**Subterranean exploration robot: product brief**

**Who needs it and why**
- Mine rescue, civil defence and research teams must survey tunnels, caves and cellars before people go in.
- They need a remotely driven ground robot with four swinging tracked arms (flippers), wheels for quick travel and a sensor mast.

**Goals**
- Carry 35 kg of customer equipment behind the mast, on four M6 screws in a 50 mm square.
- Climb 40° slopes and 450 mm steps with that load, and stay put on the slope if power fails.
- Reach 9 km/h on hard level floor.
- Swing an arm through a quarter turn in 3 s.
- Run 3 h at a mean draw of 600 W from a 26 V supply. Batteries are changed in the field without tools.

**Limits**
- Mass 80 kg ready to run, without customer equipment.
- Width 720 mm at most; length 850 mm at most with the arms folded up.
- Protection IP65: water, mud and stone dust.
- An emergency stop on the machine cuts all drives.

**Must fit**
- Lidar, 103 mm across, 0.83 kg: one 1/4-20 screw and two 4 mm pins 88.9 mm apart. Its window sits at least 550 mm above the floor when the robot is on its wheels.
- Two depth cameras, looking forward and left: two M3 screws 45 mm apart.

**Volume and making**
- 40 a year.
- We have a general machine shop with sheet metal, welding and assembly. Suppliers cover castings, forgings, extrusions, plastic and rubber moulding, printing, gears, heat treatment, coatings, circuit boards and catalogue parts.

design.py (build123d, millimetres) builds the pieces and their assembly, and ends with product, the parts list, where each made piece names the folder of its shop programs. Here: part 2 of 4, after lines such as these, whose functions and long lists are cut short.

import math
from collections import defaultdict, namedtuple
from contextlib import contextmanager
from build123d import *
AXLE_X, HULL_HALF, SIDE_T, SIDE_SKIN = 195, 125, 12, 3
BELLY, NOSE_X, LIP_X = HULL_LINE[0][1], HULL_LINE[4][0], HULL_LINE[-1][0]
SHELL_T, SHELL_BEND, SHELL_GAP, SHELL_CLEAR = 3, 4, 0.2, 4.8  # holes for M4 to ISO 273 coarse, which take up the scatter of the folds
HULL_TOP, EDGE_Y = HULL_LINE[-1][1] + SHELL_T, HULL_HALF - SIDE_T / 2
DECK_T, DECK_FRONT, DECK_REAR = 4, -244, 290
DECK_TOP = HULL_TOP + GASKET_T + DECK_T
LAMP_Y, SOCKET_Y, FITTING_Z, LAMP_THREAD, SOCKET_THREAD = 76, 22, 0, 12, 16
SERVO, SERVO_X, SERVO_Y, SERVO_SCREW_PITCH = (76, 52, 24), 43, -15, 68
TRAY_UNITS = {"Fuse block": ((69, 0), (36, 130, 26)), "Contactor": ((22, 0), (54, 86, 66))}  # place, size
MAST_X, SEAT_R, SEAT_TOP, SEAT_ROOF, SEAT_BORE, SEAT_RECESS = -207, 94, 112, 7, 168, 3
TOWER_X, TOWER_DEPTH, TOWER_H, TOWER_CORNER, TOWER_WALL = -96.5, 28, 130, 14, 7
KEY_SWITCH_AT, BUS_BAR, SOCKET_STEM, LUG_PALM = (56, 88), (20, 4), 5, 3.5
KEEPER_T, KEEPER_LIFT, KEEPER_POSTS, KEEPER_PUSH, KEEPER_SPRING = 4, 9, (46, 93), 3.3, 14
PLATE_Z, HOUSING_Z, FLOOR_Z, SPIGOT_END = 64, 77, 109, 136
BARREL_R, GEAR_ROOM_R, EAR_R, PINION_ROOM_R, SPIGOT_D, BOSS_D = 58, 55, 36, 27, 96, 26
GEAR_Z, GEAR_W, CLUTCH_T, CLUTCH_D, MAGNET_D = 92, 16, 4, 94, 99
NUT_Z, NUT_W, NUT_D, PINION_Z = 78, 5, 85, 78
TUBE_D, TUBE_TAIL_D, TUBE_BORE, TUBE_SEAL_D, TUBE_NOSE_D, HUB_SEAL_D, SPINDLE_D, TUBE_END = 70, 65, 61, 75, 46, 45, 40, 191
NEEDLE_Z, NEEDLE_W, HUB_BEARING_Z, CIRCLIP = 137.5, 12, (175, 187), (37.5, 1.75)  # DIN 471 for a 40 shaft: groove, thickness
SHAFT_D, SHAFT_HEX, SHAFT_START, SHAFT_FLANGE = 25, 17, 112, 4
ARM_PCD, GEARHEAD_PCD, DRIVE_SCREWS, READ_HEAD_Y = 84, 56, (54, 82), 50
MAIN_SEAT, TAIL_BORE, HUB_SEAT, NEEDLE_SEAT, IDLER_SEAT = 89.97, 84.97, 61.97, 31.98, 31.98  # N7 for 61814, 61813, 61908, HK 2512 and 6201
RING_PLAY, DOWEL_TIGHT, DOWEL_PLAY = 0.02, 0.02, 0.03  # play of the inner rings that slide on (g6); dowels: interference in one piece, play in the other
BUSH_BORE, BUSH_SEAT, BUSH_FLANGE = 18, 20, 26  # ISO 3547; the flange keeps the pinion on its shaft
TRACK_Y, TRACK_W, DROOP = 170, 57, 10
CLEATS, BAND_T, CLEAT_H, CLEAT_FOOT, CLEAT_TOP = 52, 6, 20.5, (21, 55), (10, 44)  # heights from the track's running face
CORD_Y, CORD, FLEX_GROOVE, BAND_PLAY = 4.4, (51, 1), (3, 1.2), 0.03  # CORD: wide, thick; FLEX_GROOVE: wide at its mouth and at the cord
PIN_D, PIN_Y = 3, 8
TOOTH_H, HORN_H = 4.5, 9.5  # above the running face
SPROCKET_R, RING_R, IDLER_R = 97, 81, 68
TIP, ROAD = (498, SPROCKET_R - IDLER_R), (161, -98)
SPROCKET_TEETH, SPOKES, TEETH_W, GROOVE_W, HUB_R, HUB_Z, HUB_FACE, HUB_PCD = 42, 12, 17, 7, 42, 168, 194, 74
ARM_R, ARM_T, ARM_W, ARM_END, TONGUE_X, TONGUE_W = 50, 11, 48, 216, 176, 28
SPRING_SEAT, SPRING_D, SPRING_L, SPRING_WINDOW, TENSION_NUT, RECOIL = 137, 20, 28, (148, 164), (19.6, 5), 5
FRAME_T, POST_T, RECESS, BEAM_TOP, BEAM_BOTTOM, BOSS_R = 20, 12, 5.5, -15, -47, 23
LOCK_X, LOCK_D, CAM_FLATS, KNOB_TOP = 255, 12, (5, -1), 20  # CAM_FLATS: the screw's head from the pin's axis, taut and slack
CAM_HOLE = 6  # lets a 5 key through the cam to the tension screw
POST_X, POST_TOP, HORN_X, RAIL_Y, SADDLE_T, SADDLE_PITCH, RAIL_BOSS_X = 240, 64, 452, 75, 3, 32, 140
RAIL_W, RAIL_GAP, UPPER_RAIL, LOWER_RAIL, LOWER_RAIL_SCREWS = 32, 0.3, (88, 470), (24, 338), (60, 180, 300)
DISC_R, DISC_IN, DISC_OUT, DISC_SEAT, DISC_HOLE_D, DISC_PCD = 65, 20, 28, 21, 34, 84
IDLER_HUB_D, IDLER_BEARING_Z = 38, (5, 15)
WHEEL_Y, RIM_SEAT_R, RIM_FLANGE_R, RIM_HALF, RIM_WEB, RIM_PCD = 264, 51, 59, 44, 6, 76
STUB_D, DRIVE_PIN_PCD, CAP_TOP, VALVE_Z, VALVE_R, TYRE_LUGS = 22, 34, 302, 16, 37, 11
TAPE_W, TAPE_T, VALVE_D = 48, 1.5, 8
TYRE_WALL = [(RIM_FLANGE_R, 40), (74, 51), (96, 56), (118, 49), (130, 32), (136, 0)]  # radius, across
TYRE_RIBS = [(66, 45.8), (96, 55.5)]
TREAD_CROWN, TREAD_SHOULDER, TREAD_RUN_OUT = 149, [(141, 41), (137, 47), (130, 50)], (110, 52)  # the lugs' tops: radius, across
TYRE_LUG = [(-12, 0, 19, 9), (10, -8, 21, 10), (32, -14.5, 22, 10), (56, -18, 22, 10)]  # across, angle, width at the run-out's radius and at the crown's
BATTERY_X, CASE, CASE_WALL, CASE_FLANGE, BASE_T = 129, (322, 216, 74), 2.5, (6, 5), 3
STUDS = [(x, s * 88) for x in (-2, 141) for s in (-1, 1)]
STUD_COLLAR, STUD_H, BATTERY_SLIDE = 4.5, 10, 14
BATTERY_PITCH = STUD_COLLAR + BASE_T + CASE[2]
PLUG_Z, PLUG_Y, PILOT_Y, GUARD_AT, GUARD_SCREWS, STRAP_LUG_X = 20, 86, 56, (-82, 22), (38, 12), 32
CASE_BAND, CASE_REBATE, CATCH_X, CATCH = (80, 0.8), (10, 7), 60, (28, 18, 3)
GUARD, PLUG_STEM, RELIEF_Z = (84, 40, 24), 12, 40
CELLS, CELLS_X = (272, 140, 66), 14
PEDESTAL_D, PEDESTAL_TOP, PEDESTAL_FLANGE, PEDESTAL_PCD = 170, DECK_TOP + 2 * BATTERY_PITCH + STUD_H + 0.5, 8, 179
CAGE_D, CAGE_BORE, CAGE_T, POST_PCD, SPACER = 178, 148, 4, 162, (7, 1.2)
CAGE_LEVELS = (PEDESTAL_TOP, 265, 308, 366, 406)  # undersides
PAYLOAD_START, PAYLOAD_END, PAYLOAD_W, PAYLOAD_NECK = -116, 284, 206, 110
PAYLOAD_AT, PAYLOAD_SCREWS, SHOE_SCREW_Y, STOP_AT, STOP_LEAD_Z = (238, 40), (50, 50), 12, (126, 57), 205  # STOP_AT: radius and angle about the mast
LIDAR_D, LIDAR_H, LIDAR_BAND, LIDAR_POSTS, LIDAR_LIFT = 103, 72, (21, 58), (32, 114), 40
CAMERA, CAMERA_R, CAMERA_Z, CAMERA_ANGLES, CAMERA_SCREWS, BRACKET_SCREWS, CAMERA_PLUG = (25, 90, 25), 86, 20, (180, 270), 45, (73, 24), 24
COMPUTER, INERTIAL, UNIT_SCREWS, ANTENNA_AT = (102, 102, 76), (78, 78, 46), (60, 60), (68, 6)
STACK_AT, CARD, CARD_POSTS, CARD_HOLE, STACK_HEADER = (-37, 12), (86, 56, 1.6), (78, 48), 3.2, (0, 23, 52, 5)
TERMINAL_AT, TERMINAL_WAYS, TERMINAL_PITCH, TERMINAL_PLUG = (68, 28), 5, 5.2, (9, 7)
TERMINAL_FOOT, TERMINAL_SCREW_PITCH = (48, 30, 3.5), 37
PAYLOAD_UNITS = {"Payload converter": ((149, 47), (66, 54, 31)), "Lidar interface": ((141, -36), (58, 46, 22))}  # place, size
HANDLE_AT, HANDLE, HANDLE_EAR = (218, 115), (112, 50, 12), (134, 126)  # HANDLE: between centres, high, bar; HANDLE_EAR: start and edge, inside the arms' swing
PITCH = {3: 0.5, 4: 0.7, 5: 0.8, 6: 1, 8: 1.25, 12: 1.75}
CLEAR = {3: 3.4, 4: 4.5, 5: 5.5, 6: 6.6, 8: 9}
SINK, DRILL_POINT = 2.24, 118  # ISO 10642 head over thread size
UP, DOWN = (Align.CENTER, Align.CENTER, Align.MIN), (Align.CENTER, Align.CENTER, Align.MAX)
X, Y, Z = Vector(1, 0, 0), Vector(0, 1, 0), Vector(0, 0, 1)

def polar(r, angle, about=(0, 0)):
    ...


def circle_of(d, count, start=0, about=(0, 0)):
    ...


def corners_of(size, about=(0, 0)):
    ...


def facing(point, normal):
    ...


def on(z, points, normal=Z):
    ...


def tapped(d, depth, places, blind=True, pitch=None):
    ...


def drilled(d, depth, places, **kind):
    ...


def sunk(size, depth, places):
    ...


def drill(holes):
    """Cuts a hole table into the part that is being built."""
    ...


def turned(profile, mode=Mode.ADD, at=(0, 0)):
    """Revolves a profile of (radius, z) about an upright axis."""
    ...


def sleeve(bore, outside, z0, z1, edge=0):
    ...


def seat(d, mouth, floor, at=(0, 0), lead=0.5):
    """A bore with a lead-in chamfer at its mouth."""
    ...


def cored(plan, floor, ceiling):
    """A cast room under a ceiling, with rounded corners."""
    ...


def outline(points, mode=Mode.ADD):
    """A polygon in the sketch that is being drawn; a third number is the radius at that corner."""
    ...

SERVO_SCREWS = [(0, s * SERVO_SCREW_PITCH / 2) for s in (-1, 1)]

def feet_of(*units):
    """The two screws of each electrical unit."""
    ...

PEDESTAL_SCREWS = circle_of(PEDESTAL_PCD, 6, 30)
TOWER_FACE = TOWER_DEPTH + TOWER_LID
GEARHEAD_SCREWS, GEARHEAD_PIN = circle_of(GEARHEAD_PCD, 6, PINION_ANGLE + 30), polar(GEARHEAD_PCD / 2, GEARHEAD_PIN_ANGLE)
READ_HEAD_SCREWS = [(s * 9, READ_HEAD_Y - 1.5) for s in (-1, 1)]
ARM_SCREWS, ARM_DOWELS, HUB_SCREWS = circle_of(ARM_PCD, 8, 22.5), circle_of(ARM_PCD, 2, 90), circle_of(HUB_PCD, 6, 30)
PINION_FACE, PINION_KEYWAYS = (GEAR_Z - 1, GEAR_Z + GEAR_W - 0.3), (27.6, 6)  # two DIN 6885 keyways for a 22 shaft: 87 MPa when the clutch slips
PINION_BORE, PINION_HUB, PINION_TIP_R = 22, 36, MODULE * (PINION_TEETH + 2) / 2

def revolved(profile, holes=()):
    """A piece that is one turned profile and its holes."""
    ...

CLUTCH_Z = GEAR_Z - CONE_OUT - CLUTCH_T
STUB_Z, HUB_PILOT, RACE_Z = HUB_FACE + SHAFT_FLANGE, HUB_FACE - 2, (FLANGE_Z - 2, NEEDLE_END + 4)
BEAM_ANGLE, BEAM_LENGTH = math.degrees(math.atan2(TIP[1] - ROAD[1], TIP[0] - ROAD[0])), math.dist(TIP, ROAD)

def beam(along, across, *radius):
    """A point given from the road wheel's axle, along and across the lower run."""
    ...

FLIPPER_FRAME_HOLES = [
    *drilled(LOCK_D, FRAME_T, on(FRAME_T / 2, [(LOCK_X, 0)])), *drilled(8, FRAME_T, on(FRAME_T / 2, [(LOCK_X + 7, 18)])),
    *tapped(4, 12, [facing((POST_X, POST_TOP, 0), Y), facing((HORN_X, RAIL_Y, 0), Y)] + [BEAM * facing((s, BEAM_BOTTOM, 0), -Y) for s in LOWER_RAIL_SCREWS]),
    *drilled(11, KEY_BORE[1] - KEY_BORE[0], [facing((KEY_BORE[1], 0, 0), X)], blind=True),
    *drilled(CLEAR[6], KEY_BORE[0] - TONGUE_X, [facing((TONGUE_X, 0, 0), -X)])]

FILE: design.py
def make_flipper_frame(holes=FLIPPER_FRAME_HOLES):
    """A beam between the two idler axles, with a tower that carries the tongue and the upper rail's post."""
    t = TONGUE_W / 2
    with BuildPart() as frame:
        with BuildSketch():
            outline([beam(-BOSS_R, BOSS_R, 19), beam(-BOSS_R, -22, 10), beam(6, BEAM_BOTTOM, 10), beam(BEAM_LENGTH - 6, BEAM_BOTTOM, 10),
                     beam(BEAM_LENGTH + BOSS_R, -22, 10), beam(BEAM_LENGTH + BOSS_R, 14, 15), (HORN_X + 12, RAIL_Y, 2), (HORN_X - 8, RAIL_Y, 2),
                     (HORN_X - 8, RAIL_Y - 15, 4), beam(BEAM_LENGTH - 24, 14, 8), beam(BEAM_LENGTH - 24, BEAM_TOP, 8), beam(205, BEAM_TOP, 8),
                     (280, 0, 8), (269, 27, 2), (263, 29, 4.5), (POST_X + 11, POST_TOP, 1), (POST_X - 13, POST_TOP, 1), (241, 26, 6.5), (233, t, 6.5),
                     (TONGUE_X, t, 2), (TONGUE_X, -t, 2), (244, -t, 8), beam(114, 36, 8), beam(114, BEAM_TOP, 9), beam(BOSS_R + 8, BEAM_TOP, 8), beam(BOSS_R, BOSS_R, 19)])
            with Locations(beam(107.5, BEAM_TOP + 6.5), beam(208, BEAM_TOP + 6.5)):  # reliefs at the tower's feet
                Circle(8.5, mode=Mode.SUBTRACT)
        extrude(amount=FRAME_T / 2, both=True)
        with BuildSketch(Plane.XY.offset(FRAME_T / 2)):
            outline([beam(*p, 4.5) for p in ((28, BEAM_BOTTOM + 5), (BEAM_LENGTH - 28, BEAM_BOTTOM + 5), (BEAM_LENGTH - 28, BEAM_TOP - 4), (203, BEAM_TOP - 4),
                                             (150, 36), (119, 36), (119, BEAM_TOP - 4), (28, BEAM_TOP - 4))])
        web = extrude(amount=-RECESS, mode=Mode.SUBTRACT)
        with BuildSketch(Plane.XY.offset(FRAME_T / 2)), Locations((POST_X, POST_TOP)):
            Rectangle(70, 66)
        post = extrude(amount=(POST_T - FRAME_T) / 2, mode=Mode.SUBTRACT)
        mirror([web, post], Plane.XY, mode=Mode.SUBTRACT)
        for axle in (TIP, ROAD):
            seat(IDLER_HUB_D, FRAME_T / 2, -FRAME_T / 2, axle)
        drill(holes)
    return frame.part


def rail(span, height, bosses=()):
    """A slide rail with flared ends and a stepped channel for the track's teeth and horns; its running face is z = 0."""
    a, b, w = *span, RAIL_W / 2
    edge = [(a, w + 3, 2), (a + 22, w + 3, 4), (a + 30, w, 8), (b - 30, w, 8), (b - 22, w + 3, 4), (b, w + 3, 2)]
    for boss in sorted(bosses, reverse=True):
        edge[3:3] = [(boss - 16, w, 6.5), (boss - 10, w + 5), (boss + 10, w + 5), (boss + 16, w, 6.5)]
    with BuildSketch(mode=Mode.PRIVATE) as plan:
        outline(edge + [(x, -y, *r) for x, y, *r in reversed(edge)])
    extrude(plan.sketch, amount=-height)
    with Locations(((a + b) / 2, 0)):
        Box(b - a, TEETH_W + 1, TOOTH_H + 0.5, align=DOWN, mode=Mode.SUBTRACT)
        Box(b - a, GROOVE_W + 6, CHANNEL, align=DOWN, mode=Mode.SUBTRACT)


CHANNEL, RAIL_TOP = 13, SPROCKET_R - RAIL_GAP
UPPER_RAIL_H, LOWER_RAIL_H, SADDLE_DROP = RAIL_TOP - RAIL_Y, IDLER_R - RAIL_GAP + BEAM_BOTTOM, RAIL_TOP - POST_TOP - SADDLE_T
SADDLE_SCREWS = [(POST_X, s * SADDLE_PITCH / 2) for s in (-1, 1)]
UPPER_RAIL_HOLES = [*sunk(4, SADDLE_DROP - CHANNEL, on(-CHANNEL, [(POST_X, 0)])), *sunk(4, UPPER_RAIL_H - CHANNEL, on(-CHANNEL, [(HORN_X, 0)])),
                    *tapped(4, 12, on(-SADDLE_DROP, SADDLE_SCREWS, -Z))]
LOWER_RAIL_HOLES = sunk(4, LOWER_RAIL_H - CHANNEL, on(-CHANNEL, [(s, 0) for s in LOWER_RAIL_SCREWS]))
RAIL_SADDLE_HOLES = drilled(CLEAR[4], SADDLE_T, on(SADDLE_T, [(0, k * SADDLE_PITCH / 2) for k in (-1, 0, 1)]))


def make_upper_rail(holes=UPPER_RAIL_HOLES):
    with BuildPart() as piece:
        rail(UPPER_RAIL, UPPER_RAIL_H, (RAIL_BOSS_X, POST_X))
        with Locations((POST_X, 0, -UPPER_RAIL_H)):
            Box(20, RAIL_W + 10, SADDLE_DROP - UPPER_RAIL_H, align=DOWN)
        drill(holes)
    return piece.part


def make_lower_rail(holes=LOWER_RAIL_HOLES):
    with BuildPart() as piece:
        rail(LOWER_RAIL, LOWER_RAIL_H)
        drill(holes)
    return piece.part


def make_rail_saddle(holes=RAIL_SADDLE_HOLES):
    with BuildPart() as saddle:
        with BuildSketch():
            RectangleRounded(22, RAIL_W + 12, 5)
        extrude(amount=SADDLE_T)
        drill(holes)
    return saddle.part


RING_Z, LOCK_R = -FRAME_T / 2 - 2.5, LOCK_D / 2 - 0.05
LOCK_PIN_PROFILE = [(0, -18), (4, -18, 1), (4, -FRAME_T / 2), (LOCK_R, -FRAME_T / 2, 1), (LOCK_R, FRAME_T / 2), (15, FRAME_T / 2, 0.5), (15, KNOB_TOP, 1.5), (0, KNOB_TOP)]
LOCK_PIN_HOLES = [*drilled(3, 8, [facing((4, 0, RING_Z), X)]), *drilled(CAM_HOLE, sum(CAM_FLATS), [facing((CAM_FLATS[1], 0, 0), X)])]


def make_lock_pin(holes=LOCK_PIN_HOLES):
    """A cam between the frame and the tension screw. It rests on either flat: half a turn lets the screw back by 6 mm, which frees the spring and slackens the track."""
    with BuildPart() as pin:
        turned(LOCK_PIN_PROFILE)
        for side, flat, length in zip((-1, 1), CAM_FLATS, (FRAME_T, 11)):
            with Locations((side * (flat + LOCK_D / 2), 0)):
                Box(LOCK_D, 2 * LOCK_D, length, mode=Mode.SUBTRACT)
        with BuildSketch(Plane.XY.offset(KNOB_TOP)):  # socket for an 8 key, its corners relieved
            RegularPolygon(4.05, 6, major_radius=False)
            with PolarLocations(3.5, 6):
                Circle(1.35)
        extrude(amount=-5, mode=Mode.SUBTRACT)
        drill(holes)
    return pin.part


TENSION_NUT_HOLES = tapped(6, TENSION_NUT[1], on(TENSION_NUT[1], [(0, 0)]), False)


def make_tension_nut(holes=TENSION_NUT_HOLES):
    with BuildPart() as nut:  # the spring's seat; it cannot turn in the arm, so the screw sets the spring and takes up the track's wear
        with BuildSketch():
            RectangleRounded(TENSION_NUT[0], TENSION_NUT[0], 1.5)
        extrude(amount=TENSION_NUT[1])
        drill(holes)
    return nut.part


IDLER_COLLAR, IDLER_FACE = IDLER_BEARING_Z
IDLER_HUB_PROFILE = [(IDLER_SEAT / 2, -IDLER_FACE, 0.5), (IDLER_HUB_D / 2 + 0.025, -IDLER_FACE, 0.8), (IDLER_HUB_D / 2 + 0.025, FRAME_T / 2), (21, FRAME_T / 2),
                     (21, IDLER_FACE, 0.5), (IDLER_SEAT / 2, IDLER_FACE, 0.5), (IDLER_SEAT / 2, IDLER_COLLAR), (13.5, IDLER_COLLAR), (13.5, -IDLER_COLLAR),
                     (IDLER_SEAT / 2, -IDLER_COLLAR)]
IDLER_DISC_PROFILE = [(6, IDLER_FACE, 0.3), (8.5, IDLER_FACE), (8.5, IDLER_FACE + 0.5), (19, IDLER_FACE + 0.5), (19, DISC_IN), (DISC_R, DISC_IN, 0.5),  # its boss shields the seal
                      (DISC_R, DISC_OUT, 0.5), (DISC_R - 3, DISC_OUT), (DISC_R - 5, DISC_OUT - 3), (14.5, DISC_OUT - 3, 0.8), (14.5, DISC_SEAT), (6, DISC_SEAT)]
IDLER_AXLE_PROFILE = [(0, 0.3 - DISC_SEAT), (5.99, 0.3 - DISC_SEAT, 0.5), (5.99, -IDLER_COLLAR), (8.5, -IDLER_COLLAR), (8.5, IDLER_COLLAR), (5.99, IDLER_COLLAR),
                      (5.99, DISC_SEAT - 0.3, 0.5), (0, DISC_SEAT - 0.3)]
IDLER_AXLE_HOLES = tapped(5, 12, [facing((0, 0, s * (DISC_SEAT - 0.3)), Z * s) for s in (-1, 1)])


def make_idler_hub():
    return revolved(IDLER_HUB_PROFILE)


def make_idler_disc():
    with BuildPart() as disc:
        turned(IDLER_DISC_PROFILE)
        with PolarLocations(DISC_PCD / 2, 6):
            Cylinder(DISC_HOLE_D / 2, DISC_OUT, align=UP, mode=Mode.SUBTRACT)
    return disc.part


def make_idler_tyre():
    with BuildPart() as tyre:
        turned(sleeve(2 * DISC_R, 2 * IDLER_R, (DISC_IN - DISC_OUT) / 2, (DISC_OUT - DISC_IN) / 2))
        fillet(tyre.edges().filter_by(GeomType.CIRCLE).group_by(SortBy.RADIUS)[-1], 1)
    return tyre.part


def make_idler_axle():
    return revolved(IDLER_AXLE_PROFILE, IDLER_AXLE_HOLES)


TEETH_Z, GROOVE_R = (TRACK_Y - TEETH_W / 2, TRACK_Y + TEETH_W / 2), SPROCKET_R - HORN_H - 1.5
SPROCKET_PROFILE = [(27.5, HUB_Z, 0.5), (RING_R, HUB_Z), (RING_R, TEETH_Z[0], 0.5), (SPROCKET_R, TEETH_Z[0], 1), (SPROCKET_R, TEETH_Z[1], 1), (85, TEETH_Z[1]),
                    (HUB_R, HUB_FACE), (HUB_SEAT / 2, HUB_FACE, 0.5), (HUB_SEAT / 2, HUB_BEARING_Z[0]), (27.5, HUB_BEARING_Z[0])]  # 55 H8 for a 45 x 55 shaft seal
SPROCKET_HOLES = tapped(5, 10, on(HUB_FACE, HUB_SCREWS))


def make_sprocket(holes=SPROCKET_HOLES):
    """Dished and spoked, with two rings of teeth; the track takes every second gap."""
    with BuildPart() as sprocket:
        turned(SPROCKET_PROFILE)
        turned(sleeve(70, 2 * RING_R, HUB_Z, HUB_Z + 6), Mode.SUBTRACT)  # behind the spokes
        turned(sleeve(2 * GROOVE_R, 3 * SPROCKET_R, TRACK_Y - GROOVE_W / 2, TRACK_Y + GROOVE_W / 2), Mode.SUBTRACT)
        with BuildSketch(mode=Mode.PRIVATE) as gap:
            outline([(SPROCKET_R + 2, 6.4), (SPROCKET_R - 6, 2.8, 4.2), (SPROCKET_R - 6, -2.8, 4.2), (SPROCKET_R + 2, -6.4)])
        with BuildSketch(Plane.XY.offset(TEETH_Z[0])) as cuts:
            Circle(78)
            Circle(HUB_R + 1, mode=Mode.SUBTRACT)
            with PolarLocations(60, SPOKES):
                Rectangle(50, 5, mode=Mode.SUBTRACT)
            fillet(cuts.vertices(), 4.5)
            with PolarLocations(0, SPROCKET_TEETH, 90):
                add(gap.sketch)
        extrude(amount=HUB_FACE - TEETH_Z[0], mode=Mode.SUBTRACT)
        drill(holes)
    return sprocket.part


# The circles on which the track's cord goes round sprocket, road wheel and tip idler.
WHEELS = [(centre, r + BAND_PLAY + CORD_Y) for centre, r in (((0, 0), SPROCKET_R), (ROAD, IDLER_R), (TIP, IDLER_R))]


def leaving(k):
    """The angle at which the cord leaves a wheel for the next."""
    ((x0, y0), r0), ((x1, y1), r1) = WHEELS[k % 3], WHEELS[(k + 1) % 3]
    return math.degrees(math.atan2(y1 - y0, x1 - x0) - math.acos((r0 - r1) / math.hypot(x1 - x0, y1 - y0)))


def wrap_and_run(k):
    """The cord's length round a wheel, and on to the next."""
    (centre, r), (following, next_r), end = WHEELS[k % 3], WHEELS[(k + 1) % 3], leaving(k)
    return math.radians((end - leaving(k - 1)) % 360) * r, math.dist(polar(r, end, centre), polar(next_r, end, following))


def track_place(way, k=0):
    """A place on the running face, y outward, so far along the cord from where it meets a wheel."""
    (centre, r), (arc, run) = WHEELS[k % 3], wrap_and_run(k)
    if way > arc + run:
        return track_place(way - arc - run, k + 1)
    return Pos(*centre) * Rot(0, 0, leaving(k - 1) + math.degrees(min(way, arc) / r) - 90) * Pos(min(arc - way, 0), r - CORD_Y)


TRACK_PITCH = sum(sum(wrap_and_run(k)) for k in range(3)) / CLEATS  # two pitches of the sprocket
TRACK_START = math.radians(90 - leaving(-1)) % math.tau * WHEELS[0][1]  # the first tooth lies in the sprocket's top gap
TRACK, FLEX_LINES = ([track_place(TRACK_START + (k + half) * TRACK_PITCH) for k in range(CLEATS)] for half in (0, 0.5))


def band(inner, outer, width):
    """An endless band round the three wheels, between two heights over the running face."""
    with BuildSketch(mode=Mode.PRIVATE) as ring:
        for height, mode in ((outer, Mode.ADD), (inner, Mode.SUBTRACT)):
            circles = [(centre, r + height - CORD_Y) for centre, r in WHEELS]
            with BuildLine():
                for k, ((centre, r), (following, next_r)) in enumerate(zip(circles, circles[1:] + circles)):
                    start, end = leaving(k - 1), leaving(k)
                    CenterArc(centre, r, start, (end - start) % 360)
                    Line(polar(r, end, centre), polar(next_r, end, following))
            make_face(mode=mode)
    extrude(ring.sketch, amount=width / 2, both=True)


def taper(y0, size0, y1, size1):
    """A block between two rectangles that lie square to y, the lower first."""
    (length, width), (top_l, top_w) = size0, size1
    with Locations((0, y0)):
        Wedge(length, y1 - y0, width, (length - top_l) / 2, (width - top_w) / 2, (length + top_l) / 2, (width + top_w) / 2, align=(Align.CENTER, Align.MIN, Align.CENTER))


def make_track_cord():
    with BuildPart() as cord:  # takes the pull and keeps the pitch
        band(CORD_Y - CORD[1] / 2, CORD_Y + CORD[1] / 2, CORD[0])
    return cord.part


def make_track():
    """An endless rubber track: each pitch has a cleat, a drive tooth, a guide horn and a bore for a cross pin, and flexes at a groove."""
    with BuildPart() as cleat:
        taper(BAND_T / 2, CLEAT_FOOT, CLEAT_H, CLEAT_TOP)
    with BuildPart() as tooth:
        taper(-TOOTH_H, (5, TEETH_W - 0.4), 1, (10.4, TEETH_W))
        taper(-HORN_H, (3, GROOVE_W - 3), -TOOTH_H, (5, GROOVE_W - 1))
    with BuildPart() as track:
        band(0, BAND_T, TRACK_W)
        with Locations(*TRACK):
            add([cleat.part, tooth.part])
        with BuildSketch(), Locations(*TRACK), Locations((0, PIN_Y)):
            Circle(PIN_D)
        extrude(amount=TRACK_W / 2, both=True)
        with BuildSketch():
            (mouth, floor), depth = FLEX_GROOVE, CORD_Y - CORD[1] / 2 + 0.1
            with Locations(*FLEX_LINES):  # left by the ribs of the mould on which the cord lies
                Polygon((-mouth / 2, -0.5), (mouth / 2, -0.5), (floor / 2, depth), (-floor / 2, depth), align=None)
            with Locations(*TRACK), Locations((0, PIN_Y)):
                Circle(PIN_D / 2 - 0.05)
        extrude(amount=TRACK_W, both=True, mode=Mode.SUBTRACT)
        add(make_track_cord(), mode=Mode.SUBTRACT)
    return track.part


TRACK_PIN_PROFILE = [(0, -TRACK_W / 2 - 0.5), (PIN_D / 2, -TRACK_W / 2 - 0.5, 0.3), (PIN_D / 2, TRACK_W / 2), (2.2, TRACK_W / 2), (2.2, TRACK_W / 2 + 1, 0.3), (0, TRACK_W / 2 + 1)]


def make_track_pin():
    return revolved(TRACK_PIN_PROFILE)  # stiffens the track across the idler discs; spring hard, and knurled under its head


# ---------------------------------------------------------------- wheel
RIM_Z, DRIVE_PINS = WHEEL_Y - RIM_WEB, circle_of(DRIVE_PIN_PCD, 2)
STUB_AXLE_PROFILE = [(0, STUB_Z + 40), (18, STUB_Z + 40), (18, STUB_Z + 3), (20, STUB_Z + 3), (20, STUB_Z, 0.5), (HUB_R, STUB_Z, 0.5), (HUB_R, STUB_Z + 7, 0.5), (23, STUB_Z + 7, 1),
                     (23, RIM_Z, 0.5), (STUB_D / 2 - 0.05, RIM_Z), (STUB_D / 2 - 0.05, CAP_TOP - 4, 1), (0, CAP_TOP - 4)]
STUB_AXLE_HOLES = [*drilled(CLEAR[5], 7, on(STUB_Z, HUB_SCREWS, -Z)), *drilled(6 - DOWEL_TIGHT, 12, on(RIM_Z, DRIVE_PINS), blind=True, ream=True), *tapped(12, 26, on(CAP_TOP - 4, [(0, 0)]))]
RIM_HALF_PROFILE = [(STUB_D / 2, 0, 0.5), (RIM_SEAT_R, 0, 0.5), (RIM_SEAT_R, 38), (RIM_FLANGE_R, 40), (RIM_FLANGE_R, RIM_HALF, 1), (48, RIM_HALF, 2.5), (48, RIM_WEB, 2), (STUB_D / 2, RIM_WEB, 0.5)]
RIM_SCREWS = circle_of(RIM_PCD, 6, 15)
RIM_HALF_HOLES = [*drilled(CLEAR[4], RIM_WEB, on(0, RIM_SCREWS, -Z)), *tapped(4, RIM_WEB, on(0, circle_of(RIM_PCD, 6, -15), -Z), False),
                  *drilled(6.2, RIM_WEB, on(0, DRIVE_PINS, -Z)), *drilled(VALVE_D, 4, [facing((0, RIM_SEAT_R, VALVE_Z), Y)])]
HUB_CAP_PROFILE = [(STUB_D / 2, WHEEL_Y + RIM_WEB, 0.5), (22, WHEEL_Y + RIM_WEB, 0.5), (22, CAP_TOP - 8), (29, CAP_TOP - 8, 0.5), (29, CAP_TOP, 1), (STUB_D / 2, CAP_TOP)]
WHEEL_BOLT_PROFILE = [(0, -26), (6, -26, 1.2), (6, 0), (15, 0, 0.5), (15, 16, 1), (0, 16)]
WHEEL_BOLT_THREAD = (12, PITCH[12], -26, -3)


def make_stub_axle():
    return revolved(STUB_AXLE_PROFILE, STUB_AXLE_HOLES)


def make_rim_half():
    return revolved(RIM_HALF_PROFILE, RIM_HALF_HOLES)


def make_hub_cap():
    with BuildPart() as cap:
        turned(HUB_CAP_PROFILE)
        with Locations((0, 0, CAP_TOP)), PolarLocations(40, 3, 90):  # finger scallops
            Cylinder(14, 10, align=DOWN, mode=Mode.SUBTRACT)
    return cap.part


def make_wheel_bolt():
    with BuildPart() as bolt:
        turned(WHEEL_BOLT_PROFILE)
        with Locations((0, 0, 5)), PolarLocations(19 / 2 + 5, 2):  # flats for a 19 spanner
            Box(10, 30, 12, align=UP, mode=Mode.SUBTRACT)
    return bolt.part


# ---------------------------------------------------------------- batteries
def on_case(points, side=-1, out=0):
    return [facing((x, side * (CASE[1] / 2 + out), z), Y * side) for x, z in points]


FLANGE = (CASE[0] + 2 * CASE_FLANGE[0], CASE[1] + 2 * CASE_FLANGE[0])
BASE_SCREWS = [(x, s * (CASE[1] / 2 + 2.5)) for x in (-144, -48, 48, 144) for s in (-1, 1)]
STRAP_SCREWS = [(STRAP_LUG_X + s * 6, 10) for s in (-1, 1)]
CASE_FRONT_WALL, CATCH_SCREWS = 5, [(CATCH_X + s * 9, 0) for s in (-1, 1)]
POWER_PLUGS, PILOT_PLUG, LATCH_PIN = ([facing((-CASE[0] / 2, y, PLUG_Z), -X) for y in spots] for spots in ((-PLUG_Y, PLUG_Y), (PILOT_Y,), (0,)))
RELIEF_VENT = [facing((CASE[0] / 2, 0, RELIEF_Z), X)]
BATTERY_CASE_HOLES = [
    *tapped(3, CASE_FLANGE[1], on(0, BASE_SCREWS, -Z), False), *tapped(4, 8, on(CASE[2], STUDS)),
    *tapped(3, CASE_WALL + CASE_BAND[1], on(CASE[2] + CASE_BAND[1], CATCH_SCREWS), False),
    *drilled(CLEAR[3], CASE_WALL, on_case(corners_of(GUARD_SCREWS, GUARD_AT))),
    *tapped(3, 6, on_case(STRAP_SCREWS) + on_case(STRAP_SCREWS, 1), False),
    *tapped(20, CASE_FRONT_WALL + 0.5, POWER_PLUGS + RELIEF_VENT, False, 1), *tapped(12, CASE_FRONT_WALL, PILOT_PLUG, False, 1), *drilled(CLEAR[5], CASE_FRONT_WALL, LATCH_PIN)]


def make_battery_case(holes=BATTERY_CASE_HOLES):
    length, width, height = CASE
    front, rear, wall, well = CASE_FRONT_WALL - length / 2, length / 2 - CASE_WALL, width / 2 - CASE_WALL, STUDS[1][1] - 13
    with BuildPart() as case:
        with BuildSketch():
            RectangleRounded(length, width, 4)
        extrude(amount=height)
        chamfer(case.edges().group_by(Axis.Z)[-1], 1.5)
        with BuildSketch():
            RectangleRounded(*FLANGE, 8)
        extrude(amount=CASE_FLANGE[1])
        fillet(case.edges().filter_by_position(Axis.Z, CASE_FLANGE[1], CASE_FLANGE[1]), 0.8)
        with BuildSketch(Plane.XY.offset(height)):
            Rectangle(length - 8, CASE_BAND[0])
        extrude(amount=CASE_BAND[1])
        with Locations((-length / 2, 0, height)):
            Box(2 * CASE_REBATE[0], width, 2 * CASE_REBATE[1], mode=Mode.SUBTRACT)
        # The cells' room, lower under the rebate, and a closed well over each stud
        for start, ceiling in ((front, height - CASE_REBATE[1]), (CASE_REBATE[0] - rear, height)):
            edge = [(start, wall, 10.5), (STUDS[0][0] - 27, wall, 10.5), (STUDS[0][0] - 27, well, 12), (STUDS[0][0] + 13, well, 12),
                    (STUDS[0][0] + 13, wall - 3.5, 10.5), (STRAP_LUG_X + 12, wall - 3.5), (STRAP_LUG_X + 22, wall, 10.5),
                    (STUDS[2][0] - 27, wall, 10.5), (STUDS[2][0] - 27, well, 12), (rear, well, 10.5), (rear, 24, 10.5), (-front, 14)]
            cored(edge + [(x, -y, *r) for x, y, *r in reversed(edge)], 0, ceiling - CASE_WALL)
        with BuildSketch(), Locations(*[(x - BATTERY_SLIDE / 2, y + math.copysign(3.5, y)) for x, y in STUDS]):
            RectangleRounded(BATTERY_SLIDE + 22, 28, 10.5)
        extrude(amount=height - 13, mode=Mode.SUBTRACT)
        drill(holes)
    return case.part


LATCH_REACH = BATTERY_X - CASE[0] / 2 - TOWER_X - TOWER_FACE - KEEPER_LIFT + 0.3  # from the case to behind the keeper
LATCH_NECK = (3.5, LATCH_REACH - KEEPER_T - 2, LATCH_REACH)  # radius, from, to
LATCH_PIN_PROFILE = [(0, 0), (6, 0, 0.3), (6, LATCH_REACH + 1), (2.5, LATCH_REACH + 7), (0, LATCH_REACH + 7)]  # its 30 degree cone pushes the keeper down
LATCH_PIN_HOLES = tapped(5, 12, on(0, [(0, 0)], -Z))
BATTERY_CATCH_HOLES = [*sunk(3, CATCH[2], on(CATCH[2], CATCH_SCREWS)), *drilled(7, CATCH[2], on(CATCH[2], [(CATCH_X, 0)]))]


def make_latch_pin():
    with BuildPart() as pin:
        turned(LATCH_PIN_PROFILE)
        turned(sleeve(2 * LATCH_NECK[0], 20, *LATCH_NECK[1:]), Mode.SUBTRACT)
        drill(LATCH_PIN_HOLES)
    return pin.part


def make_battery_catch(holes=BATTERY_CATCH_HOLES):
    """Takes the plunger of what is slid on to the lid's studs."""
    with BuildPart() as catch:
        with BuildSketch(), Locations((CATCH_X, 0)):
            RectangleRounded(*CATCH[:2], 3)
        extrude(amount=CATCH[2])
        drill(holes)
    return catch.part


BATTERY_BASE_HOLES = drilled(CLEAR[3], BASE_T, on(BASE_T, BASE_SCREWS))


def make_battery_base(holes=BATTERY_BASE_HOLES):
    with BuildPart() as base:
        with BuildSketch():
            RectangleRounded(*FLANGE, 8)
            with Locations(*STUDS):  # keyholes
                with Locations((-BATTERY_SLIDE / 2, 0)):
                    SlotCenterToCenter(BATTERY_SLIDE, 9.8, mode=Mode.SUBTRACT)
                with Locations((-BATTERY_SLIDE, 0)):
                    Circle(9.5, mode=Mode.SUBTRACT)
        extrude(amount=BASE_T)
        drill(holes)
    return base.part


def make_cell_pad():
    with BuildPart() as pad:  # foam over the cells, squeezed by a third
        with BuildSketch():
            RectangleRounded(CELLS[0] - 20, CELLS[1] - 20, 10)
        extrude(amount=8)
    return pad.part


STRAP_LUG_HOLES = drilled(CLEAR[3], 3, on(3, [(x - STRAP_LUG_X, z) for x, z in STRAP_SCREWS]))


def make_strap_lug(holes=STRAP_LUG_HOLES):
    with BuildPart() as lug:
        with BuildSketch():
            edge = [(11, 5.5, 1.5), (11, 14, 1.5), (19, 14, 1.5), (19, 18, 1.5)]
            outline(edge + [(-x, y, r) for x, y, r in reversed(edge)])
        extrude(amount=3)
        drill(holes)
    return lug.part


STUD_R, STUD_NECK = 9, (4.5, STUD_COLLAR, STUD_COLLAR + BASE_T + 0.4, 0.8)  # the head; the neck's radius, from, to, and its lead-in under the head
BATTERY_STUD_PROFILE = [(0, 0), (13, 0, 0.5), (13, STUD_COLLAR, 0.5), (STUD_R, STUD_COLLAR), (STUD_R, STUD_H, 0.6), (0, STUD_H)]  # the battery lands on the collar
BATTERY_STUD_HOLES = sunk(4, STUD_H, on(STUD_H, [(0, 0)]))


def make_battery_stud():
    neck, low, high, lead = STUD_NECK
    with BuildPart() as stud:
        turned(BATTERY_STUD_PROFILE)
        turned([(neck, low), (STUD_R, low), (STUD_R, high + lead), (STUD_R - lead, high), (neck, high)], Mode.SUBTRACT)
        drill(BATTERY_STUD_HOLES)
    return stud.part


# ---------------------------------------------------------------- mast
POSTS, PEDESTAL_H = circle_of(POST_PCD, 4, 45), PEDESTAL_TOP - SEAT_TOP
PEDESTAL_IN, PEDESTAL_RIM = 81.5, (77, PEDESTAL_H - 20)  # inner radius; radius and underside of the rim that takes the tie rods

PEDESTAL_PROFILE = [(PEDESTAL_IN, -2.5), (SEAT_BORE / 2 - 0.1, -2.5, 0.5), (SEAT_BORE / 2 - 0.1, 0), (SEAT_R, 0, 0.5), (SEAT_R, PEDESTAL_FLANGE, 0.5), (PEDESTAL_D / 2, PEDESTAL_FLANGE),
                    (PEDESTAL_D / 2, PEDESTAL_H, 0.5), (PEDESTAL_RIM[0], PEDESTAL_H, 0.5), PEDESTAL_RIM, (PEDESTAL_IN, PEDESTAL_RIM[1])]
STOP_WAY = Rot(0, 0, STOP_AT[1]) * facing((PEDESTAL_D / 2, 0, STOP_LEAD_Z - SEAT_TOP), X)
PEDESTAL_HOLES = [*drilled(CLEAR[4], PEDESTAL_FLANGE, on(0, PEDESTAL_SCREWS, -Z)), *tapped(4, 14, on(PEDESTAL_H, POSTS)), *drilled(4, 4, [STOP_WAY])]


def make_pedestal():
    return revolved(PEDESTAL_PROFILE, PEDESTAL_HOLES)


CAGE_RING_HOLES = drilled(CLEAR[4], CAGE_T, on(CAGE_T, POSTS))
FOOT_PLATE_HOLES = CAGE_RING_HOLES + tapped(SOCKET_THREAD, CAGE_T, on(CAGE_T, [polar(*STOP_AT)]), False, 1)
SHOE_SCREWS, SHOE_H = [(4, s * SHOE_SCREW_Y) for s in (-1, 1)], PEDESTAL_TOP - DECK_TOP - 2 * BATTERY_PITCH - STUD_COLLAR
SHOE_FIXINGS = [(BATTERY_X + x + u, y + v) for x, y in STUDS for u, v in SHOE_SCREWS]
STACK_FEET, TERMINAL_SCREWS = corners_of(CARD_POSTS, STACK_AT), circle_of(TERMINAL_SCREW_PITCH, 2, about=TERMINAL_AT)
HANDLE_FEET = corners_of((HANDLE[0], 2 * HANDLE_AT[1]), (HANDLE_AT[0], 0))
PAYLOAD_PLATE_HOLES = [*drilled(CLEAR[4], CAGE_T, on(CAGE_T, feet_of(*PAYLOAD_UNITS.values()))), *sunk(3, CAGE_T, on(CAGE_T, SHOE_FIXINGS)),
                       *drilled(CLEAR[3], CAGE_T, on(CAGE_T, STACK_FEET)), *tapped(4, CAGE_T, on(CAGE_T, TERMINAL_SCREWS), False),
                       *tapped(12, CAGE_T, on(CAGE_T, [(BATTERY_X + CATCH_X, 0)]), False, 1), *drilled(CLEAR[6], CAGE_T, on(CAGE_T, corners_of(PAYLOAD_SCREWS, PAYLOAD_AT) + HANDLE_FEET))]
PAYLOAD_SHOE_HOLES = tapped(3, SHOE_H, on(SHOE_H, SHOE_SCREWS), False)
CAGE_FLOOR_HOLES = CAGE_RING_HOLES + drilled(CLEAR[4], CAGE_T, on(CAGE_T, corners_of(UNIT_SCREWS)))
BRACKET_FEET = [(BRACKET_SCREWS[0], s * BRACKET_SCREWS[1] / 2) for s in (-1, 1)]
CAGE_ROOF_HOLES = [*CAGE_FLOOR_HOLES, *tapped(6, CAGE_T, on(CAGE_T, [ANTENNA_AT]), False),
                   *tapped(4, CAGE_T, on(CAGE_T, corners_of(LIDAR_POSTS)) + [Rot(0, 0, a) * p for a in CAMERA_ANGLES for p in on(CAGE_T, BRACKET_FEET)], False)]
LIDAR_PINS = circle_of(88.9, 2)  # the lidar's foot: two pins 3 1/2 inch apart and a 1/4-20 screw
LIDAR_PLATE_HOLES = [*drilled(CLEAR[4], CAGE_T, on(CAGE_T, corners_of(LIDAR_POSTS))), *drilled(6.8, CAGE_T, on(CAGE_T, [(0, 0)])),
                     *drilled(4 - DOWEL_TIGHT, CAGE_T, on(CAGE_T, LIDAR_PINS), ream=True)]


def make_foot_plate(holes=FOOT_PLATE_HOLES):
    with BuildPart() as plate:
        with BuildSketch():
            Circle(CAGE_D / 2)
            Rectangle(PAYLOAD_START - MAST_X - 1, PAYLOAD_NECK, align=(Align.MIN, Align.CENTER))
            with Locations(polar(STOP_AT[0] / 2, STOP_AT[1])):  # ear for the upper stop button
                SlotCenterToCenter(STOP_AT[0], 40, rotation=STOP_AT[1])
            Circle(CAGE_BORE / 2 - 6, mode=Mode.SUBTRACT)  # cable way
        extrude(amount=CAGE_T)
        drill(holes)
    return plate.part


def make_payload_plate(holes=PAYLOAD_PLATE_HOLES):
    """Rides on the upper battery's studs as a third battery would: part its leads, pull its plunger, slide it back and lift it off by its handles."""
    with BuildPart() as plate:
        with BuildSketch():
            ear_x, ear_y = HANDLE_EAR
            edge = [(PAYLOAD_START, PAYLOAD_NECK / 2), (-50, PAYLOAD_W / 2, 20), (ear_x, PAYLOAD_W / 2, 8), (ear_x + 12, ear_y, 8), (PAYLOAD_END, ear_y, 5)]
            outline(edge + [(x, -y, *r) for x, y, *r in reversed(edge)])
            with Locations(STACK_AT):  # air reaches the cards from below
                RectangleRounded(*(pitch - 14 for pitch in CARD_POSTS), 6, mode=Mode.SUBTRACT)
        extrude(amount=CAGE_T)
        drill(holes)
    return plate.part


def make_payload_shoe(holes=PAYLOAD_SHOE_HOLES):
    with BuildPart() as shoe:  # stands on a stud's collar and hooks under its head
        with BuildSketch(), Locations((SHOE_SCREWS[0][0], 0)):
            RectangleRounded(16, 2 * SHOE_SCREW_Y + 6, 2)
        extrude(amount=SHOE_H)
        for floor, r in ((0, STUD_NECK[0] + 0.4), (BASE_T, STUD_R + 0.4)):
            with BuildSketch(Plane.XY.offset(floor)), Locations((-BATTERY_SLIDE / 2, 0)):
                SlotCenterToCenter(BATTERY_SLIDE, 2 * r)
            extrude(amount=SHOE_H, mode=Mode.SUBTRACT)
        drill(holes)
    return shoe.part


def make_cage_floor(holes=CAGE_FLOOR_HOLES):
    return revolved(sleeve(0, CAGE_D, 0, CAGE_T), holes)


def make_cage_ring(holes=CAGE_RING_HOLES):
    return revolved(sleeve(CAGE_BORE, CAGE_D, 0, CAGE_T), holes)


def make_cage_roof(holes=CAGE_ROOF_HOLES):
    return revolved(sleeve(0, CAGE_D, 0, CAGE_T), holes)


SPACERS = {f"{name} spacer": b - a - CAGE_T for name, a, b in zip(("Foot", "Lower", "Middle", "Upper"), CAGE_LEVELS, CAGE_LEVELS[1:])}


def make_spacer(name):
    return revolved(sleeve(SPACER[0] - 2 * SPACER[1], SPACER[0], 0, SPACERS[name]))


def make_lidar_plate(holes=LIDAR_PLATE_HOLES):
    with BuildPart() as plate:
        with BuildSketch():
            Circle(LIDAR_D / 2)
            RectangleRounded(LIDAR_POSTS[0] + 14, LIDAR_POSTS[1] + 14, 6)
        extrude(amount=CAGE_T)
        drill(holes)
    return plate.part


BRACKET_T = 5
CAMERA_FIXINGS = [facing((CAMERA_R - BRACKET_T, s * CAMERA_SCREWS / 2, CAMERA_Z), -X) for s in (-1, 1)]
CAMERA_BRACKET_HOLES = [*drilled(CLEAR[4], BRACKET_T, on(BRACKET_T, BRACKET_FEET)), *drilled(CLEAR[3], BRACKET_T, CAMERA_FIXINGS)]


def make_camera_bracket(holes=CAMERA_BRACKET_HOLES):
    with BuildPart() as bracket:
        with BuildSketch(Plane.XZ):
            heel, back, top = CAMERA_R - 20, CAMERA_R - BRACKET_T, CAMERA_Z + 10
            outline([(heel, 0), (CAMERA_R, 0), (CAMERA_R, top), (back, top), (back, BRACKET_T), (heel, BRACKET_T)])
        extrude(amount=30, both=True)
        drill(holes)
    return bracket.part


# ---------------------------------------------------------------- bought parts
SCREW_KINDS = {"Cap": "ISO4762", "Button": "ISO7380", "Countersunk": "ISO10642"}
CAP_HEADS, HEX_KEYS = {3: 5.5, 4: 7, 5: 8.5, 6: 10}, {3: 2, 4: 2.5, 5: 3, 6: 4}
BEARINGS = {"6201": (12, 18.4, 32, 10), "61908": (40, 47, 62, 12), "61813": (65, 71.5, 85, 10), "61814": (70, 76.5, 90, 10)}  # bore, inner ring, outside, width


def socket(top, across, depth):
    with BuildSketch(Plane.XY.offset(top), mode=Mode.PRIVATE) as hexagon:
        RegularPolygon(across / 2, 6, major_radius=False)
    extrude(hexagon.sketch, amount=-depth, mode=Mode.SUBTRACT)


def make_screw(kind, d, length):
    r, shank = d / 2, [(0, -length), (d / 2, -length, 0.12 * d)]
    head = {"Cap": [(r, 0), (CAP_HEADS[d] / 2, 0), (CAP_HEADS[d] / 2, d, d / 10), (0, d)],
            "Button": [(r, 0), (0.95 * d, 0), (0.95 * d, 0.1 * d), (0.75 * d, 0.38 * d), (0.42 * d, 0.55 * d), (0, 0.55 * d)],
            "Countersunk": [(r, r - SINK * r), (SINK * r, 0), (0, 0)]}[kind]
    with BuildPart() as screw:
        turned(shank + head)
        socket(head[-1][1], HEX_KEYS.get(d + 1, 5) if kind == "Cap" else HEX_KEYS[d], 0.4 * d)
    return screw.part


def make_washer_screw(d, length, washer):
    """A button head screw with a captive washer."""
    with BuildPart() as screw:
        turned([(0, -length), (d / 2, -length, 0.6), (d / 2, 0), (washer / 2, 0), (washer / 2, 2), (0.9 * d, 2), (0.9 * d, 5, 1.5), (0, 5)])
        socket(5, 3, 2)
    return screw.part


def make_inner_ring(size):
    bore, ring, _, width = BEARINGS[size]
    return revolved(sleeve(bore, ring, 0, width, 0.5))


def make_outer_ring(size):
    _, ring, outside, width = BEARINGS[size]
    return revolved(sleeve(ring + 0.6, outside, 0, width, 0.5))


def make_ring(bore, outside, height):
    return revolved(sleeve(bore, outside, 0, height))


def make_diamond_pin(d, length):
    """Its end bears on two lands, toward +y and -y."""
    with BuildPart() as pin:
        Cylinder(d / 2, length - d, align=UP)
        with BuildSketch(Plane.XY.offset(length - d)):
            Circle(d / 2)
            Polygon((0.4 * d, 0), (0, 0.75 * d), (-0.4 * d, 0), (0, -0.75 * d), mode=Mode.INTERSECT)
        extrude(amount=d)
    return pin.part


def make_lip_seal(shaft, outside, width):
    r, rim = shaft / 2 + 0.02, outside / 2
    return revolved([(r, 0.5), (r + 1.5, 0.5), (r + 2, width - 1.5), (rim - 1.5, width - 1.5), (rim - 1.5, 0), (rim, 0, 0.5), (rim, width), (r + 0.8, width)])


def make_grommet(length, *leads):
    with BuildPart() as grommet:
        turned([(0, -1.5), (11, -1.5), (11, 0), (9.6, 0), (9.6, DECK_T - 1), (8.95, DECK_T), (8.95, length, 0.5), (7.5, length), (7.5, DECK_T), (0, DECK_T)])
        drill([hole for d, *at in leads for hole in drilled(d, DECK_T + 1.5, on(DECK_T, [at]))])
    return grommet.part


def make_seam_seal():
    with BuildPart() as seal:  # fills the notch between a side plate and a shell's lip
        with BuildSketch():
            outline([(LIP_X - 2 * SHELL_T, HULL_TOP), (LIP_X - 1, HULL_TOP - SHELL_T), (LIP_X + SHELL_GAP, HULL_TOP - SHELL_T), (LIP_X + SHELL_GAP, HULL_TOP)])
        extrude(amount=SIDE_T / 2, both=True)
    return seal.part


def make_pinion_bush():
    bore, outside, flange = BUSH_BORE / 2 + 0.03, BUSH_SEAT / 2, BUSH_FLANGE / 2
    return revolved([(bore, -1), (flange, -1), (flange, 0), (outside, 0), (outside, 11, 0.4), (bore, 11)])


def make_disc_spring():
    inner, outer, height = TUBE_D / 2 + 0.3, CLUTCH_D / 2 - 0.5, CLUTCH_Z - NUT_Z - NUT_W
    return revolved([(inner, 0), (inner + 1.5, 0), (outer, 0.65), (outer, height), (outer - 1.5, height), (inner, height - 0.65)])


def make_bar(*size):
    with BuildPart() as bar:
        Box(*size, align=UP)
    return bar.part


def make_circlip():
    with BuildPart() as clip:
        with BuildSketch():
            Circle(CIRCLIP[0] / 2 + 4)
            Circle(CIRCLIP[0] / 2, mode=Mode.SUBTRACT)
            with Locations((CIRCLIP[0] / 2, 0)):
                Rectangle(12, 4, mode=Mode.SUBTRACT)
        extrude(amount=CIRCLIP[1])
    return clip.part


def make_nut(d):
    across, body, height = {4: (7, 3.2, 5), 6: (10, 5.2, 7)}[d]
    with BuildPart() as nut:
        with BuildSketch():
            RegularPolygon(across / 2, 6, major_radius=False)
            Circle(d / 2, mode=Mode.SUBTRACT)
        extrude(amount=body)
        turned([(d / 2, body), (across / 2 - 0.2, body), (across / 2 - 0.2, height, 0.5), (d / 2, height)])
    return nut.part


def make_standoff(d, height, stud):
    with BuildPart() as post:
        with BuildSketch():
            RegularPolygon(0.9 * d, 6, major_radius=False)
        extrude(amount=height)
        Cylinder(d / 2, stud, align=DOWN)
        turned(sleeve(0, d, height - 2 * d, height), Mode.SUBTRACT)
    return post.part


# Each gearmotor: stations and diameter of motor, brake and encoder, and how high their plugs stand
DRIVE_STACK = {"stator": (22, 58, 74, 42), "brake": (9, 22, 56, 32), "encoder": (2, 9, 32, 20)}
FLIPPER_STACK = {"stator": (-30, 26, 60, 34), "brake": (-46, -30, 46, 27), "encoder": (-53, -46, 32, 20)}
ROTOR_SHAFT, UNIT_FOOT, READ_GAP = 10, 3.5, 0.8
FLIPPER_GEARHEAD_HOLES = tapped(5, 9, on(PLATE_Z, GEARHEAD_SCREWS)) + drilled(6.02, 7, on(PLATE_Z, [GEARHEAD_PIN]))


def make_motor_part(stack, part):
    z0, z1, d, plug = stack[part]
    with BuildPart() as case:
        turned(sleeve(ROTOR_SHAFT + 0.1, d, z0, z1, 0.5))
        if part == "stator":
            turned(sleeve(0, d - 25, z0 + 3, z1), Mode.SUBTRACT)
        with Locations((0, plug - 1, (z0 + z1) / 2)):
            Box(14, 10, min(z1 - z0 - 2, 12))
    return case.part


def make_rotor(stack, end):
    (z0, z1, d, _), r = stack["stator"], ROTOR_SHAFT / 2
    start = stack["encoder"][0] + 1
    return revolved([(0, start), (r, start), (r, z0 + 3.5), (d / 2 - 13, z0 + 3.5), (d / 2 - 13, z1 - 0.5), (r, z1 - 0.5), (r, end), (0, end)])


DRIVE_CARRIER, FLIPPER_CARRIER, CARRIER_END = 100, 42, RACE_Z[0] - 1


def make_drive_gearhead():
    with BuildPart() as case:
        back, r, front = DRIVE_STACK["stator"][1], TUBE_BORE / 2 - 0.5, CARRIER_END - 0.5
        with BuildSketch(Plane.XY.offset(back)):
            RectangleRounded(DRIVE_SCREWS[0] + 11, DRIVE_SCREWS[1] + 11, 5)
            Circle(DRIVE_STACK["stator"][2] / 2)
        extrude(amount=PLATE_Z - back)
        turned([(0, PLATE_Z), (37.48, PLATE_Z), (37.48, PLATE_Z + 2.5), (r, PLATE_Z + 2.5), (r, front, 1), (0, front)])
        turned([(0, back), (5.5, back), (5.5, DRIVE_CARRIER), (24, DRIVE_CARRIER), (24, front - 4), (15, front - 4), (15, front), (0, front)], Mode.SUBTRACT)
        drill(drilled(CLEAR[5], PLATE_Z - back, on(PLATE_Z, corners_of(DRIVE_SCREWS))))
    return case.part


def make_drive_carrier():
    with BuildPart() as carrier:
        turned([(0, DRIVE_CARRIER + 0.2), (23.95, DRIVE_CARRIER + 0.2), (23.95, CARRIER_END - 4.7), (14.9, CARRIER_END - 4.7), (14.9, CARRIER_END), (0, CARRIER_END)])
        socket(CARRIER_END, SHAFT_HEX + 0.1, CARRIER_END - SHAFT_START + 1)
    return carrier.part


def make_flipper_gearhead():
    back = FLIPPER_STACK["stator"][1]
    return revolved([(5.5, back), (EAR_R, back, 1), (EAR_R, PLATE_Z, 1), (19.98, PLATE_Z), (19.98, PLATE_Z + 10, 0.5), (15, PLATE_Z + 10), (15, 60), (22, 60),
                     (22, FLIPPER_CARRIER), (5.5, FLIPPER_CARRIER)], FLIPPER_GEARHEAD_HOLES)


def make_flipper_carrier():
    r, journal, shoulder = PINION_BORE / 2 - 0.01, BUSH_BORE / 2 - 0.01, PINION_FACE[1] - 0.2
    with BuildPart() as carrier:
        turned([(0, FLIPPER_CARRIER + 0.2), (21.95, FLIPPER_CARRIER + 0.2), (21.95, 59.8), (14.95, 59.8), (14.95, PINION_Z), (r, PINION_Z), (r, shoulder, 0.5),
                (journal, shoulder), (journal, FLOOR_Z + 9, 0.8), (0, FLOOR_Z + 9)])
        with BuildSketch(Plane.YZ), Locations((0, PINION_Z + 14.5)):  # its two keys
            SlotOverall(28, PINION_KEYWAYS[1] - 0.02, rotation=90)
        extrude(amount=PINION_KEYWAYS[0] / 2 - 0.3, both=True)
    return carrier.part


def make_block(size, holes=(), radius=2):
    with BuildPart() as block:
        with BuildSketch():
            RectangleRounded(*size[:2], radius)
        extrude(amount=size[2])
        drill(holes)
    return block.part


def make_read_head():
    with BuildPart() as head:
        with Locations((0, READ_HEAD_SCREWS[0][1])):
            Box(25, 8, 3, align=UP)
        with Locations((0, MAGNET_D / 2 + READ_GAP + 2)):
            Box(11, 4, CLUTCH_Z + CLUTCH_T - HOUSING_Z, align=UP)
        drill(drilled(CLEAR[3], 3, on(3, READ_HEAD_SCREWS)))
    return head.part


def make_servo_drive():
    with BuildPart() as drive:
        Box(SERVO[0], SERVO_SCREW_PITCH + 8, 3, align=UP)
        Box(*SERVO, align=UP)
        with Locations((0, -SERVO[1] / 2, 14)):  # row of keyed plugs
            Box(SERVO[0] - 8, 8, 12)
        drill(drilled(CLEAR[3], 3, on(3, SERVO_SCREWS)))
    return drive.part


def make_tray_unit(name):
    size = TRAY_UNITS[name][1]
    with BuildPart() as unit:
        add(make_block((*size[:2], UNIT_FOOT), drilled(CLEAR[4], UNIT_FOOT, on(UNIT_FOOT, feet_of(((0, 0), size))))))
        add(make_block((size[0], size[1] - 32, size[2]), radius=26 if name == "Contactor" else 3))
    return unit.part


def make_fitting(thread, stem, d, height, hollow=0):
    """A round unit on a threaded stem: lamp, socket, vent or camera."""
    mouth = [(hollow / 2, height), (hollow / 2, height / 3), (0, height / 3)] if hollow else [(0, height)]
    return revolved([(0, -stem), (thread / 2, -stem, 0.5), (thread / 2, 0), (d / 2, 0), (d / 2, height, 1), *mouth])


def make_stop_button():
    return revolved([(0, -8), (SOCKET_THREAD / 2, -8), (SOCKET_THREAD / 2, 0), (15, 0), (15, 12, 1), (7, 12), (7, 17), (16, 17), (16, 26, 4), (0, 26)])


def make_battery_plug(d):
    return revolved([(0, -PLUG_STEM), (d / 2, -PLUG_STEM), (d / 2, 0), (0.7 * d, 0), (0.7 * d, 8, 1), (d / 2, 8), (d / 2, 26, 1.5), (0, 26)])


BATTERY_SOCKET_HOLES = tapped(6, 7, on(-SOCKET_STEM, [(0, 0)], -Z), False)  # its terminal


def make_battery_socket():
    with BuildPart() as fitting:
        add(make_fitting(20, SOCKET_STEM, 28, 18, 20))
        drill(BATTERY_SOCKET_HOLES)
    return fitting.part


def make_cable_lug():
    with BuildPart() as lug:
        with Locations((0, -4)):
            Box(16, 26, LUG_PALM, align=DOWN)
        with Locations((0, -14, TOWER_DEPTH / 2 - TOWER_FACE + SOCKET_STEM + BUS_BAR[1])):
            Cylinder(8.5, 26, rotation=(90, 0, 0), align=UP)
        drill(drilled(6.4, LUG_PALM, on(0, [(0, 0)])))
    return lug.part


def make_key_switch():
    with BuildPart() as switch:
        add(make_fitting(SOCKET_THREAD, 16, 22, 4))
        with BuildSketch(Plane.YZ), Locations((0, 12)):
            RectangleRounded(18, 20, 6)
        extrude(amount=1.2, both=True)
    return switch.part


PLUNGER_H, PLUNGER_KNOB, PLUNGER_LIFT, PLUNGER_TIP = 18, 18, 6, CASE_BAND[1] + 0.4 - STUD_COLLAR - SHOE_H - CAGE_T


def make_plunger_body():
    return revolved([(3.03, -CAGE_T), (6, -CAGE_T, 0.5), (6, 0), (8, 0), (8, PLUNGER_H, 0.5), (3.03, PLUNGER_H)])


def make_plunger_pin():
    with BuildPart() as pin:
        turned([(0, PLUNGER_TIP), (3, PLUNGER_TIP, 0.5), (3, PLUNGER_H), (6, PLUNGER_H), (6, PLUNGER_H + 4), (PLUNGER_KNOB / 2, PLUNGER_H + 7),
                (PLUNGER_KNOB / 2, PLUNGER_H + PLUNGER_KNOB), (0, PLUNGER_H + PLUNGER_KNOB)])
        fillet(pin.edges().group_by(Axis.Z)[-1], 6)
    return pin.part


HANDLE_ENDS = circle_of(HANDLE[0], 2)
HANDLE_HOLES = tapped(6, 10, on(0, HANDLE_ENDS, -Z))


def make_payload_handle():
    pitch, height, bar = HANDLE
    with BuildPart() as handle:
        for end in HANDLE_ENDS:
            turned([(0, 0), (7, 0, 0.5), (7, height, 1.5), (0, height)], at=end)
        with Locations((0, 0, height - 8)):
            Cylinder(bar / 2, pitch, rotation=(0, 90, 0))
        drill(HANDLE_HOLES)
    return handle.part


def make_tyre():
    """Slanted bars cross the middle in turn; they follow the crown, round off at the shoulder and run out into the side wall."""
    root, top = TREAD_RUN_OUT[0] - 2, TREAD_CROWN + 2
    near, far = ([(r, side * z) for r, z in (*TREAD_SHOULDER, TREAD_RUN_OUT)] for side in (1, -1))
    with BuildPart() as lug:
        for across, angle, root_w, top_w in TYRE_LUG:
            with BuildSketch(Plane.XY.offset(across).rotated((0, 0, angle))):
                outline([(root, -root_w / 2), (top, -top_w / 2), (top, top_w / 2), (root, root_w / 2)])
        loft()
        with BuildSketch(Plane.XZ.rotated((0, 0, 180))):
            with BuildLine():
                ThreePointArc(near[0], (TREAD_CROWN, 0), far[0])
                ThreePointArc(*near[:3])
                ThreePointArc(*far[:3])
                Polyline(near[2], near[3], far[3], far[2])
            make_face()
        revolve(axis=Axis.Z, mode=Mode.INTERSECT)
    with BuildPart() as tyre:
        wall, bead = TYRE_WALL + [(r, -z) for r, z in TYRE_WALL[-2::-1]], RIM_SEAT_R - 1.1  # stretched on to the rim
        base = [(bead, 37.7), (bead, TAPE_W / 2), (RIM_SEAT_R + TAPE_T - 0.2, TAPE_W / 2)]  # between the beads the tube presses on the rim tape
        with BuildSketch(Plane.XZ):
            with BuildLine():
                Spline(*wall)
                Polyline(wall[0], *base, *[(r, -z) for r, z in reversed(base)], wall[-1])
            make_face()
            with Locations(*[(r, s * z) for r, z in TYRE_RIBS for s in (-1, 1)]):
                Circle(1.5)
        revolve(axis=Axis.Z)
        with PolarLocations(0, TYRE_LUGS):
            add(lug.part)
        with PolarLocations(0, TYRE_LUGS, 180 / TYRE_LUGS):
            add(lug.part.mirror(Plane.XY))
        with BuildSketch(Plane.XZ), Locations((93, 0)):
            Ellipse(38, 50)
        revolve(axis=Axis.Z, mode=Mode.SUBTRACT)
    return tyre.part


def make_rim_tape():
    """Keeps the inner tube out of the rim's seam and out of the inner half's unused valve hole."""
    top = RIM_SEAT_R + TAPE_T
    return revolved(sleeve(2 * RIM_SEAT_R, 2 * top, -TAPE_W / 2, TAPE_W / 2), drilled(VALVE_D, 2 * TAPE_T, [facing((0, top + 0.5, VALVE_Z), Y)]))


def make_valve():
    """Bent outward, so that an inflator reaches it beside the hub cap."""
    with BuildPart() as valve:
        with Locations((0, RIM_SEAT_R - 0.2, VALVE_Z)):
            Cylinder(4, RIM_SEAT_R - VALVE_R + 4, rotation=(90, 0, 0), align=UP)
        turned([(0, VALVE_Z), (3, VALVE_Z), (3, VALVE_Z + 12), (4, VALVE_Z + 12), (4, VALVE_Z + 22, 1), (0, VALVE_Z + 22)], at=(0, VALVE_R))
    return valve.part


def make_track_spring():
    length, wire, mean_r = SPRING_L, 3.2, 7.4
    with BuildPart() as spring:
        with BuildLine() as coil:
            Helix((length - wire - 0.2) / 6, length - wire - 0.2, mean_r, center=(0, 0, wire / 2 + 0.1))
        with BuildSketch(Plane.XZ), Locations((mean_r, wire / 2 + 0.1)):
            Rectangle(4, wire)
        sweep(path=coil.line, is_frenet=True)
        for z in (0, length - 1.5):
            turned(sleeve(10, SPRING_D - 0.4, z, z + 1.5))
    return spring.part


def make_wire_ring(bore, wire):
    with BuildPart() as ring:
        Torus((bore + wire) / 2, wire / 2)
    return ring.part


GUARD_HOLES = tapped(3, 6, on(0, corners_of(GUARD_SCREWS), -Z))
UNIT_HOLES = tapped(4, 8, on(0, corners_of(UNIT_SCREWS), -Z))
